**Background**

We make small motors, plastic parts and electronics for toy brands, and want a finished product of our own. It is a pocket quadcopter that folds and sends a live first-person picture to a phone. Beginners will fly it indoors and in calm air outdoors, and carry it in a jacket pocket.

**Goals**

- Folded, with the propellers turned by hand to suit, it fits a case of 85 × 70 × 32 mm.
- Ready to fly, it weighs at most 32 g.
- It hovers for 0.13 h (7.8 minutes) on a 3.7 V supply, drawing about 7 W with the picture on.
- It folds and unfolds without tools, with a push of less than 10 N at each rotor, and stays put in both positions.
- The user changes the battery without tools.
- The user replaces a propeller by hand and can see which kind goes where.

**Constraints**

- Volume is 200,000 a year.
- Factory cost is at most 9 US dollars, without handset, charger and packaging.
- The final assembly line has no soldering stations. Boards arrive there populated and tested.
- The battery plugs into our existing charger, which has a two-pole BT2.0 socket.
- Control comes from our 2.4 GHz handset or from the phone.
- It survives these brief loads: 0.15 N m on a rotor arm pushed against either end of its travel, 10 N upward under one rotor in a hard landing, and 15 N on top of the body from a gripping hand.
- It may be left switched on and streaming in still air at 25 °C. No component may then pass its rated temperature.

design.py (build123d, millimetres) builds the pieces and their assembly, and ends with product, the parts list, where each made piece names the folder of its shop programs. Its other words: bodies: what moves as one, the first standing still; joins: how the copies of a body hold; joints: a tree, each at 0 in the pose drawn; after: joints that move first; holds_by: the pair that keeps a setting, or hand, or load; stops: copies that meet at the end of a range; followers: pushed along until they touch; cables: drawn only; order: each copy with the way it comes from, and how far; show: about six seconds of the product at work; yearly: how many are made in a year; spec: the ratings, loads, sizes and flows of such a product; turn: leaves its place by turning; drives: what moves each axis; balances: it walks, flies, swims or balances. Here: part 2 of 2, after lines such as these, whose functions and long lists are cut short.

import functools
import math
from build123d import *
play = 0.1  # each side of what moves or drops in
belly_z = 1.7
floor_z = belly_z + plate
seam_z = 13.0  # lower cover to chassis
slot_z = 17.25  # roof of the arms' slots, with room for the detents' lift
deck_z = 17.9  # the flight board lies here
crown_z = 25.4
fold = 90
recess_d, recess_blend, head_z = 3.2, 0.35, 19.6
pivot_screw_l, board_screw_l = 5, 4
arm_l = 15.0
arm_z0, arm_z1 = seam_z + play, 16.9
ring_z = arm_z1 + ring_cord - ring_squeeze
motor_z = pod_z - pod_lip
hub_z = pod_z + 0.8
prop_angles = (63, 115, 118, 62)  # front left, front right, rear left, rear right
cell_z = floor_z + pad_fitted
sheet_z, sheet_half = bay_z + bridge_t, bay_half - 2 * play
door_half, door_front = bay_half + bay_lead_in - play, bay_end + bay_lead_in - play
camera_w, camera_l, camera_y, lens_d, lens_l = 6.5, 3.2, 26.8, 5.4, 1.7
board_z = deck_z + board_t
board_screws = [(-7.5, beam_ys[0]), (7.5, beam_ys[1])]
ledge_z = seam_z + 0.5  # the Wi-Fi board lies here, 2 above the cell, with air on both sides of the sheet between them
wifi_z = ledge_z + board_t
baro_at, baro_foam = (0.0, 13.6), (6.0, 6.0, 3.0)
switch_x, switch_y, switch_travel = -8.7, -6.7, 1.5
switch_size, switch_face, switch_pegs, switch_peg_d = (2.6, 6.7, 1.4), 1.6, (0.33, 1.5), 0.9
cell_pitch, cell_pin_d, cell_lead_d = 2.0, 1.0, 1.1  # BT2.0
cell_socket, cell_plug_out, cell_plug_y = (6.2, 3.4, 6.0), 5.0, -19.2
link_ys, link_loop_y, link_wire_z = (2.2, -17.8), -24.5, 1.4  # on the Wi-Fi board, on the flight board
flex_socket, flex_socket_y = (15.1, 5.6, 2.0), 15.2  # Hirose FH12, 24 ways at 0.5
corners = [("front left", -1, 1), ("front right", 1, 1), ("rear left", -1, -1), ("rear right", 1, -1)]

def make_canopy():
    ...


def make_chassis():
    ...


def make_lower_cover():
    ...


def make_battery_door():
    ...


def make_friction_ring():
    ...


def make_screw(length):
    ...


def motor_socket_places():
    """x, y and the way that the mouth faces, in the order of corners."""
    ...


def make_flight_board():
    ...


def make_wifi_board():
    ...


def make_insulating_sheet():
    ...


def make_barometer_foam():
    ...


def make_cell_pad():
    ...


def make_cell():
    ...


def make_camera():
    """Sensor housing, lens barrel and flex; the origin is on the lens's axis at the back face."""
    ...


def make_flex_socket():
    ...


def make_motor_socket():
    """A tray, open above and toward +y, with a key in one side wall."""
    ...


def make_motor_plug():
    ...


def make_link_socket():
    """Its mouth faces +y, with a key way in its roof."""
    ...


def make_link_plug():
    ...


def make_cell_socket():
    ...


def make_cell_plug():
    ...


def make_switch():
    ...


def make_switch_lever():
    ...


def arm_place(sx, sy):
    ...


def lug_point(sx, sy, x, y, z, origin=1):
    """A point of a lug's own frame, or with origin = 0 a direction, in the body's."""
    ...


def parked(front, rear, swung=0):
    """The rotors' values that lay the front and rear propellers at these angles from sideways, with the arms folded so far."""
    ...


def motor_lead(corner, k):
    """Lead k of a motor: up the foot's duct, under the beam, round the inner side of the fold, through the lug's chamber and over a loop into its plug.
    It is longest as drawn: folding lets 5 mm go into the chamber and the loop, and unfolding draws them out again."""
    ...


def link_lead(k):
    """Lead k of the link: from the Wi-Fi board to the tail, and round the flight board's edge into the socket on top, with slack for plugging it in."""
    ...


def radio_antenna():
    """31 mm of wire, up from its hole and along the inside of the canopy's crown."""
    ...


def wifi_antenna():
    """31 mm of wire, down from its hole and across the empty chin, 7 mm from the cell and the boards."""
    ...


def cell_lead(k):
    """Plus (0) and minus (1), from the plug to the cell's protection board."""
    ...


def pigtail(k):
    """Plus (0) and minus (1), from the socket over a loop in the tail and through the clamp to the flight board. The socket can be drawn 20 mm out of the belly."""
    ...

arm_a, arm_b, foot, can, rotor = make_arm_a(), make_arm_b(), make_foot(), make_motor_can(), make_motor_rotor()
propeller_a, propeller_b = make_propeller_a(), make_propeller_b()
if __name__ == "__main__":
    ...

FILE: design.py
    ring, pivot_screw, board_screw = make_friction_ring(), make_screw(pivot_screw_l), make_screw(board_screw_l)
    socket, motor_plug, link, link_plug = make_motor_socket(), make_motor_plug(), make_link_socket(), make_link_plug()
    arms = [arm_place(sx, sy) for _, sx, sy in corners]
    motors = [place * Pos(arm_l, 0, motor_z) for place in arms]
    hubs = [Pos(*lug_point(sx, sy, arm_l, 0, hub_z)) * Rot(0, 0, angle) for (_, sx, sy), angle in zip(corners, prop_angles)]
    sockets = [Pos(x, y, board_z) * Rot(0, 0, 90 - 90 * way) for x, y, way in motor_socket_places()]
    links = [Pos(0, y, z) * Rot(0, 0, 180) for y, z in zip(link_ys, (wifi_z, board_z))]
    supply = Pos(-(cell_socket[2] + cell_plug_out) / 2, cell_plug_y, floor_z + cell_socket[1] / 2) * Rot(0, 90, 90)
    assembly = Compound(children=[
        Location() * make_lower_cover(),  # Lower cover-1
        Location() * make_chassis(),  # Chassis-1
        Location() * make_canopy(),  # Canopy-1
        Location() * make_battery_door(),  # Battery door-1
        *[place * arm_a for place in arms[::3]],  # Arm A
        *[place * arm_b for place in arms[1:3]],  # Arm B
        *[place * foot for place in arms],  # Foot
        *[place * can for place in motors[::3]],  # Motor A can
        *[place * rotor for place in motors[::3]],  # Motor A rotor
        *[place * can for place in motors[1:3]],  # Motor B can
        *[place * rotor for place in motors[1:3]],  # Motor B rotor
        *[place * propeller_a for place in hubs[::3]],  # Propeller A
        *[place * propeller_b for place in hubs[1:3]],  # Propeller B
        *[place * Pos(0, 0, (arm_z1 + ring_z) / 2) * ring for place in arms],  # Friction ring
        *[place * Pos(0, 0, head_z) * pivot_screw for place in arms],  # Pivot screw
        *[Pos(x, y, board_z) * board_screw for x, y in board_screws],  # Board screw
        Pos(0, 0, deck_z) * make_flight_board(),  # Flight board-1
        Pos(*baro_at, board_z) * make_barometer_foam(),  # Barometer foam-1
        Pos(switch_x, switch_y, board_z) * make_switch(),  # Switch-1
        Pos(switch_x, switch_y + switch_travel / 2, board_z) * make_switch_lever(),  # Switch lever-1
        *[place * socket for place in sockets],  # Motor socket
        *[place * motor_plug for place in sockets],  # Motor plug
        *[place * link for place in links],  # Link socket
        *[place * link_plug for place in links],  # Link plug
        supply * make_cell_socket(),  # Cell socket-1
        supply * make_cell_plug(),  # Cell plug-1
        Pos(0, 0, ledge_z) * make_wifi_board(),  # Wi-Fi board-1
        Pos(0, flex_socket_y, wifi_z) * make_flex_socket(),  # Flex socket-1
        Pos(0, camera_y, seam_z) * make_camera(),  # Camera-1
        Pos(0, 0, sheet_z) * make_insulating_sheet(),  # Insulating sheet-1
        Pos(0, 0, cell_z) * make_cell(),  # Cell-1
        Pos(0, 0, floor_z) * make_cell_pad(),  # Cell pad-1
    ])

arms_of = ["Arm A-1", "Arm B-1", "Arm B-2", "Arm A-2"]
motors_of = ["Motor A %s-1", "Motor B %s-1", "Motor B %s-2", "Motor A %s-2"]
propellers = ["Propeller A-1", "Propeller B-1", "Propeller B-2", "Propeller A-2"]
motor_a = "coreless motor 612, 3.7 V 1 A, 60000 rpm free, clockwise, red and blue leads"
motor_b = "coreless motor 612, 3.7 V 1 A, 60000 rpm free, anticlockwise, black and white leads"
slide_switch = "slide switch SPDT 0.3 A, side lever 3.5 long, 1.5 mm travel"
black, up, down = "#2b2c2f plastic", [0, 0, 1], [0, 0, -1]
each = list(enumerate(corners, 1))
folded = {name: -sx * sy * fold for name, sx, sy in corners}

product = {
    "name": "Folding pocket camera quadcopter",
    "yearly": 200000,
    "pieces": {
        "Canopy": {"folder": "canopy", "material": "ABS", "finish": "#d2082a plastic"},
        "Chassis": {"folder": "chassis", "material": "ABS", "finish": black},
        "Lower cover": {"folder": "lower_cover", "material": "ABS", "finish": black},
        "Battery door": {"folder": "battery_door", "material": "ABS", "finish": black},
        "Arm A": {"folder": "arm_a", "material": "ABS", "finish": black},
        "Arm B": {"folder": "arm_b", "material": "ABS", "finish": black},
        "Foot": {"folder": "foot", "material": "ABS", "finish": black},
        "Propeller A": {"folder": "propeller_a", "material": "PP", "finish": "#38393c plastic"},
        "Propeller B": {"folder": "propeller_b", "material": "PP", "finish": "#38393c plastic"},
        "Flight board": {"folder": "flight_board", "material": "FR4", "finish": "black plastic"},
        "Wi-Fi board": {"folder": "wifi_board", "material": "FR4", "finish": "green plastic"},
        "Insulating sheet": {"folder": "insulating_sheet", "material": "PET", "finish": "clear"},
        "Barometer foam": {"folder": "barometer_foam", "material": "foam", "finish": "dark grey foam"},
        "Cell pad": {"folder": "cell_pad", "material": "foam", "finish": "dark grey foam"},
        "Motor A can": {"bought": motor_a, "material": "steel", "finish": "nickel", "grams": 1.05},
        "Motor A rotor": {"bought": motor_a, "material": "steel", "finish": "stainless steel", "grams": 0.3},
        "Motor B can": {"bought": motor_b, "material": "steel", "finish": "nickel", "grams": 1.05},
        "Motor B rotor": {"bought": motor_b, "material": "steel", "finish": "stainless steel", "grams": 0.3},
        "Cell": {"bought": "lithium-polymer pouch cell 771829, 3.7 V 300 mAh 30C, with protection circuit and a PTC thermistor as its fuse, 31 long over all", "finish": "aluminium", "grams": 7.5},
        "Camera": {"bought": "camera module 2 MP 0.1 W, 6.5 x 6.5, with 24-way flex", "finish": "black plastic", "grams": 0.3},
        "Switch": {"bought": slide_switch, "finish": "nickel", "grams": 0.07},
        "Switch lever": {"bought": slide_switch, "finish": "#c4a474 plastic", "grams": 0.01},
        "Motor socket": {"bought": "socket Molex Pico-EZmate 78171-0002, 2 poles, 2.5 A", "finish": "black plastic", "grams": 0.04},
        "Motor plug": {"bought": "plug Molex Pico-EZmate 78172-0002, 2 poles, 2.5 A on AWG 30", "finish": "white plastic", "grams": 0.03},
        "Link socket": {"bought": "socket JST SH SM04B-SRSS-TB, 4 poles, 1 A", "finish": "#ece6d4 plastic", "grams": 0.08},
        "Link plug": {"bought": "plug JST SH SHR-04V-S, 4 poles, 1 A", "finish": "white plastic", "grams": 0.04},
        "Cell socket": {"bought": "battery socket BT2.0 on a 35 mm pigtail, two 1.0 banana pins, 9 A", "material": "PA6", "finish": "#ece6d4 plastic", "grams": 0.2},
        "Cell plug": {"bought": "battery plug BT2.0, 2 poles, 9 A", "finish": "white plastic", "grams": 0.15},
        "Flex socket": {"bought": "flex socket Hirose FH12-24S-0.5SH", "finish": "#ece6d4 plastic", "grams": 0.2},
        "Friction ring": {"bought": "ORING 3x1.2", "finish": "black rubber"},  # silicone, 50 Shore A
        "Pivot screw": {"bought": "TAPPING 1.4x5", "finish": "nickel"},
        "Board screw": {"bought": "TAPPING 1.4x4", "finish": "nickel"},
    },
    "bodies": {
        "body": ["Lower cover-1", "Chassis-1", "Canopy-1"],
        **{f"{name} arm": [arms_of[n - 1], f"Foot-{n}", motors_of[n - 1] % "can"] for n, (name, _, _) in each},
        **{f"{name} rotor": [motors_of[n - 1] % "rotor", propellers[n - 1]] for n, (name, _, _) in each},
        "switch lever": ["Switch lever-1"],
    },
    "joins": [
        ["Canopy-1", "Chassis-1", "snap"],
        ["Battery door-1", "Lower cover-1", "snap"],
        ["Cell pad-1", "Battery door-1", "glue"],  # self-adhesive
        ["Barometer foam-1", "Flight board-1", "glue"],  # self-adhesive round its rim only, so that the barometer breathes
        # the camera is shut in its pocket, and the socket's flip lock holds its flex
        *[[motors_of[n - 1] % "can", arms_of[n - 1], "press"] for n, _ in each],
        *[[f"Foot-{n}", arms_of[n - 1], "snap"] for n, _ in each],
        *[[f"Foot-{n}", motors_of[n - 1] % "can", "press"] for n, _ in each],
        *[[propellers[n - 1], motors_of[n - 1] % "rotor", "press"] for n, _ in each],
        *[[part, "Flight board-1", "solder"] for part in ("Switch-1", "Link socket-2", *[f"Motor socket-{n}" for n, _ in each])],
        *[[part, "Wi-Fi board-1", "solder"] for part in ("Link socket-1", "Flex socket-1")],
        # the plugs hold by the friction of their contacts, and are pulled out by hand
        *[[f"{kind} plug-{n}", f"{kind} socket-{n}", "press"] for kind, count in (("Motor", 4), ("Link", 2), ("Cell", 1)) for n in range(1, count + 1)],
    ],
    "joints": [
        # the propellers are turned aside by hand as the arms are folded
        *[{"name": f"{name} fold", "type": "turn-slide", "on": "body", "moves": f"{name} arm", "at": lug_point(sx, sy, 0, 0, seam_z + 2), "axis": up,
           "range": {"turn": sorted([0, folded[name]]), "slide": [0, slot_z - arm_z1]}, "holds_by": [f"Friction ring-{n}", arms_of[n - 1]], "after": parked(170, 20)} for n, (name, sx, sy) in each],
        *[{"name": f"{name} rotor", "type": "hinge", "on": f"{name} arm", "moves": f"{name} rotor", "at": lug_point(sx, sy, arm_l, 0, motor_z), "axis": [0, 0, sx * sy]} for _, (name, sx, sy) in each],
        {"name": "power", "type": "slide", "on": "body", "moves": "switch lever", "at": [switch_x, switch_y, board_z + switch_size[2] / 2], "axis": [0, -1, 0], "range": [0, switch_travel],
         "holds_by": ["Switch lever-1", "Switch-1"]},
    ],
    # the ring presses each arm down on its detent's teeth
    "followers": [{"joint": f"{name} fold.slide", "between": [arms_of[n - 1], "Lower cover-1"], "toward": -1} for n, (name, _, _) in each],
    "stops": [
        *[{"joint": f"{name} fold.turn", "at": at, "between": [arms_of[n - 1], "Chassis-1"]} for n, (name, _, _) in each for at in (0, folded[name])],
        *[{"joint": "power", "at": at, "between": ["Switch lever-1", "Switch-1"]} for at in (0, switch_travel)],
    ],
    # Direct drive. On 3.7 V 0.55 mN m, 31,000 rpm and 13 g of thrust each, stalled 1.2 mN m; in hover 0.3 mN m and 23,000 rpm.
    # The cell's 0.2 ohm leaves 11.5 g each at full throttle when it is fresh, and 9.5 g when half empty.
    "drives": [{"joint": f"{name} rotor", "by": [motors_of[n - 1] % "can", motors_of[n - 1] % "rotor"], "rated": 0.00055, "peak": 0.0012, "speed": 186000} for n, (name, _, _) in each],
    "balances": True,
    # VBAT 3.7 V, 2.3 A in hover, 4.4 A at most at full throttle and 6.5 A with four rotors stalled: the cell (9 A), through its leads, the plug (9 A) and the pigtail,
    # which is soldered to the flight board. The cell is unplugged and charged outside the craft.
    # VSW, 4.2 V down to 2.9 V at full throttle on an empty cell, the same current: VBAT behind the high-side MOSFET Q5, which the slide switch turns off; this cuts all drives.
    # Each motor, 1 A at full throttle and 2.1 A at most when stalled: VSW and a low-side MOSFET (Q1 to Q4, 5.7 A), by its two leads and its plug (2.5 A). No brakes or encoders.
    # A shunt under each MOSFET (R13 to R16) tells the controller of a blocked rotor, and it stops all four within 0.2 s, in which the motor warms by 3 K.
    # +3V0, 30 mA: regulator U5 on the flight board, for controller, motion sensor, barometer and receiver. The two lights hang between VSW and the controller's pins.
    # Wi-Fi board, 0.95 W: VSW, ground and serial data by the four link leads. A step-down converter gives +2V8, 0.3 A, for the Wi-Fi chip (2.3 V at least) and the camera,
    # and a regulator +1V2 for the camera's core, by its flex. The air gap, 220 K/W, lets 0.2 W through to the cell, which stays under 50 C; the rest leaves by the vents.
    "cables": [
        *[{"d": 0.5, "finish": f"{colour} plastic", "through": motor_lead(n - 1, k)} for n, (_, sx, sy) in each for k, colour in enumerate(("white", "black") if sx == sy else ("blue", "red"))],
        *[{"d": 0.5, "finish": f"{colour} plastic", "through": link_lead(k)} for k, colour in enumerate(("red", "black", "yellow", "white"))],
        *[{"d": cell_lead_d, "finish": f"{colour} plastic", "through": lead(k)} for lead in (cell_lead, pigtail) for k, colour in enumerate(("red", "black"))],
        {"d": 0.5, "finish": "white plastic", "through": radio_antenna()},
        {"d": 0.5, "finish": "grey plastic", "through": wifi_antenna()},
    ],
    # The plugs come crimped to their leads: their steps are the plugging in
    "order": [
        {"put": ["Lower cover-1"]},
        {"put": ["Insulating sheet-1"], "from": up, "travel": 15},
        {"group": "video unit", "steps": [
            {"put": ["Wi-Fi board-1"]},
            {"put": ["Flex socket-1", "Link socket-1"], "from": up, "travel": 8},
            {"put": ["Link plug-1"], "from": [0, -1, 0], "travel": 10},
            {"put": ["Camera-1"], "from": [0, 1, 0], "travel": 10}]},
        {"put": ["@video unit"], "from": up, "travel": 20},
        *[step for n, (name, _, _) in each for step in (
            {"group": f"{name} arm", "steps": [
                {"put": [arms_of[n - 1]]},
                {"put": [motors_of[n - 1] % "can", motors_of[n - 1] % "rotor"], "from": down, "travel": 20},
                {"put": [f"Foot-{n}"], "from": down, "travel": 20}]},
            {"put": [f"@{name} arm"], "from": up, "travel": 25})],
        {"put": [f"Friction ring-{n}" for n, _ in each], "from": up, "travel": 10},
        {"put": ["Chassis-1"], "from": up, "travel": 20},
        {"put": [f"Pivot screw-{n}" for n, _ in each], "from": up, "travel": 15},
        {"group": "flight unit", "steps": [
            {"put": ["Flight board-1"]},
            {"put": ["Link socket-2", *[f"Motor socket-{n}" for n, _ in each]], "from": up, "travel": 8},
            {"put": ["Switch-1", "Switch lever-1"], "from": up, "travel": 8}]},
        {"put": ["@flight unit"], "from": up, "travel": 20},
        {"put": ["Board screw-1", "Board screw-2"], "from": up, "travel": 15},
        {"put": ["Link plug-2"], "path": [[0, -3.3, 0], [0, 0, 12]]},
        {"put": [f"Motor plug-{n}" for n, _ in each], "from": up, "travel": 12},
        {"put": ["Barometer foam-1"], "from": up, "travel": 12},
        {"put": ["Canopy-1"], "from": up, "travel": 20},
        {"put": propellers, "from": up, "travel": 10},
        # the socket hangs out of the belly on the flight board's pigtail: the cell is plugged in there, and both are tucked in
        {"group": "cell plugs", "steps": [{"put": ["Cell socket-1"]}, {"put": ["Cell plug-1"], "from": [1, 0, 0], "travel": 10}]},
        {"put": ["Cell-1"], "from": down, "travel": 15},
        {"put": ["@cell plugs"], "from": down, "travel": 15},
        {"group": "door", "steps": [{"put": ["Battery door-1"]}, {"put": ["Cell pad-1"], "from": up, "travel": 10}]},
        {"put": ["@door"], "turn": {"at": [0, door_front + play, belly_z], "axis": [1, 0, 0], "angle": 18}, "path": [[0, -2.85, -0.93], [0, 0, -12]]},
    ],
    "show": [
        {"move": parked(45, 45), "seconds": 0.5},
        {"move": {**parked(45, 45, fold), **{f"{name} fold.turn": angle for name, angle in folded.items()}}, "seconds": 1.3},
        {"move": {**parked(45, 45), **{f"{name} fold.turn": 0 for name, _, _ in corners}}, "seconds": 1.3},
        {"move": {"power": switch_travel}, "seconds": 0.4},
        {"light": True, "seconds": 0.3},
        {"move": {f"{name} rotor": 2880 for name, _, _ in corners}, "seconds": 3, "steady": True},
    ],
    # The loads last a moment only: a finger on a pod at its stop, a hard landing on one foot, a grip on the canopy.
    "spec": {"grams": 26, "volts": 3.7, "watts": 7.5, "run_hours": 0.13,
             "loads": [{"joint": "front right fold.turn", "newton_metres": 0.15}, {"on": "Foot-2", "newtons": 10, "way": up, "at": lug_point(1, 1, arm_l, 0, 0)},
                       {"on": "Canopy-1", "newtons": 15, "way": down, "at": [0, 0, crown_z]}]},
}
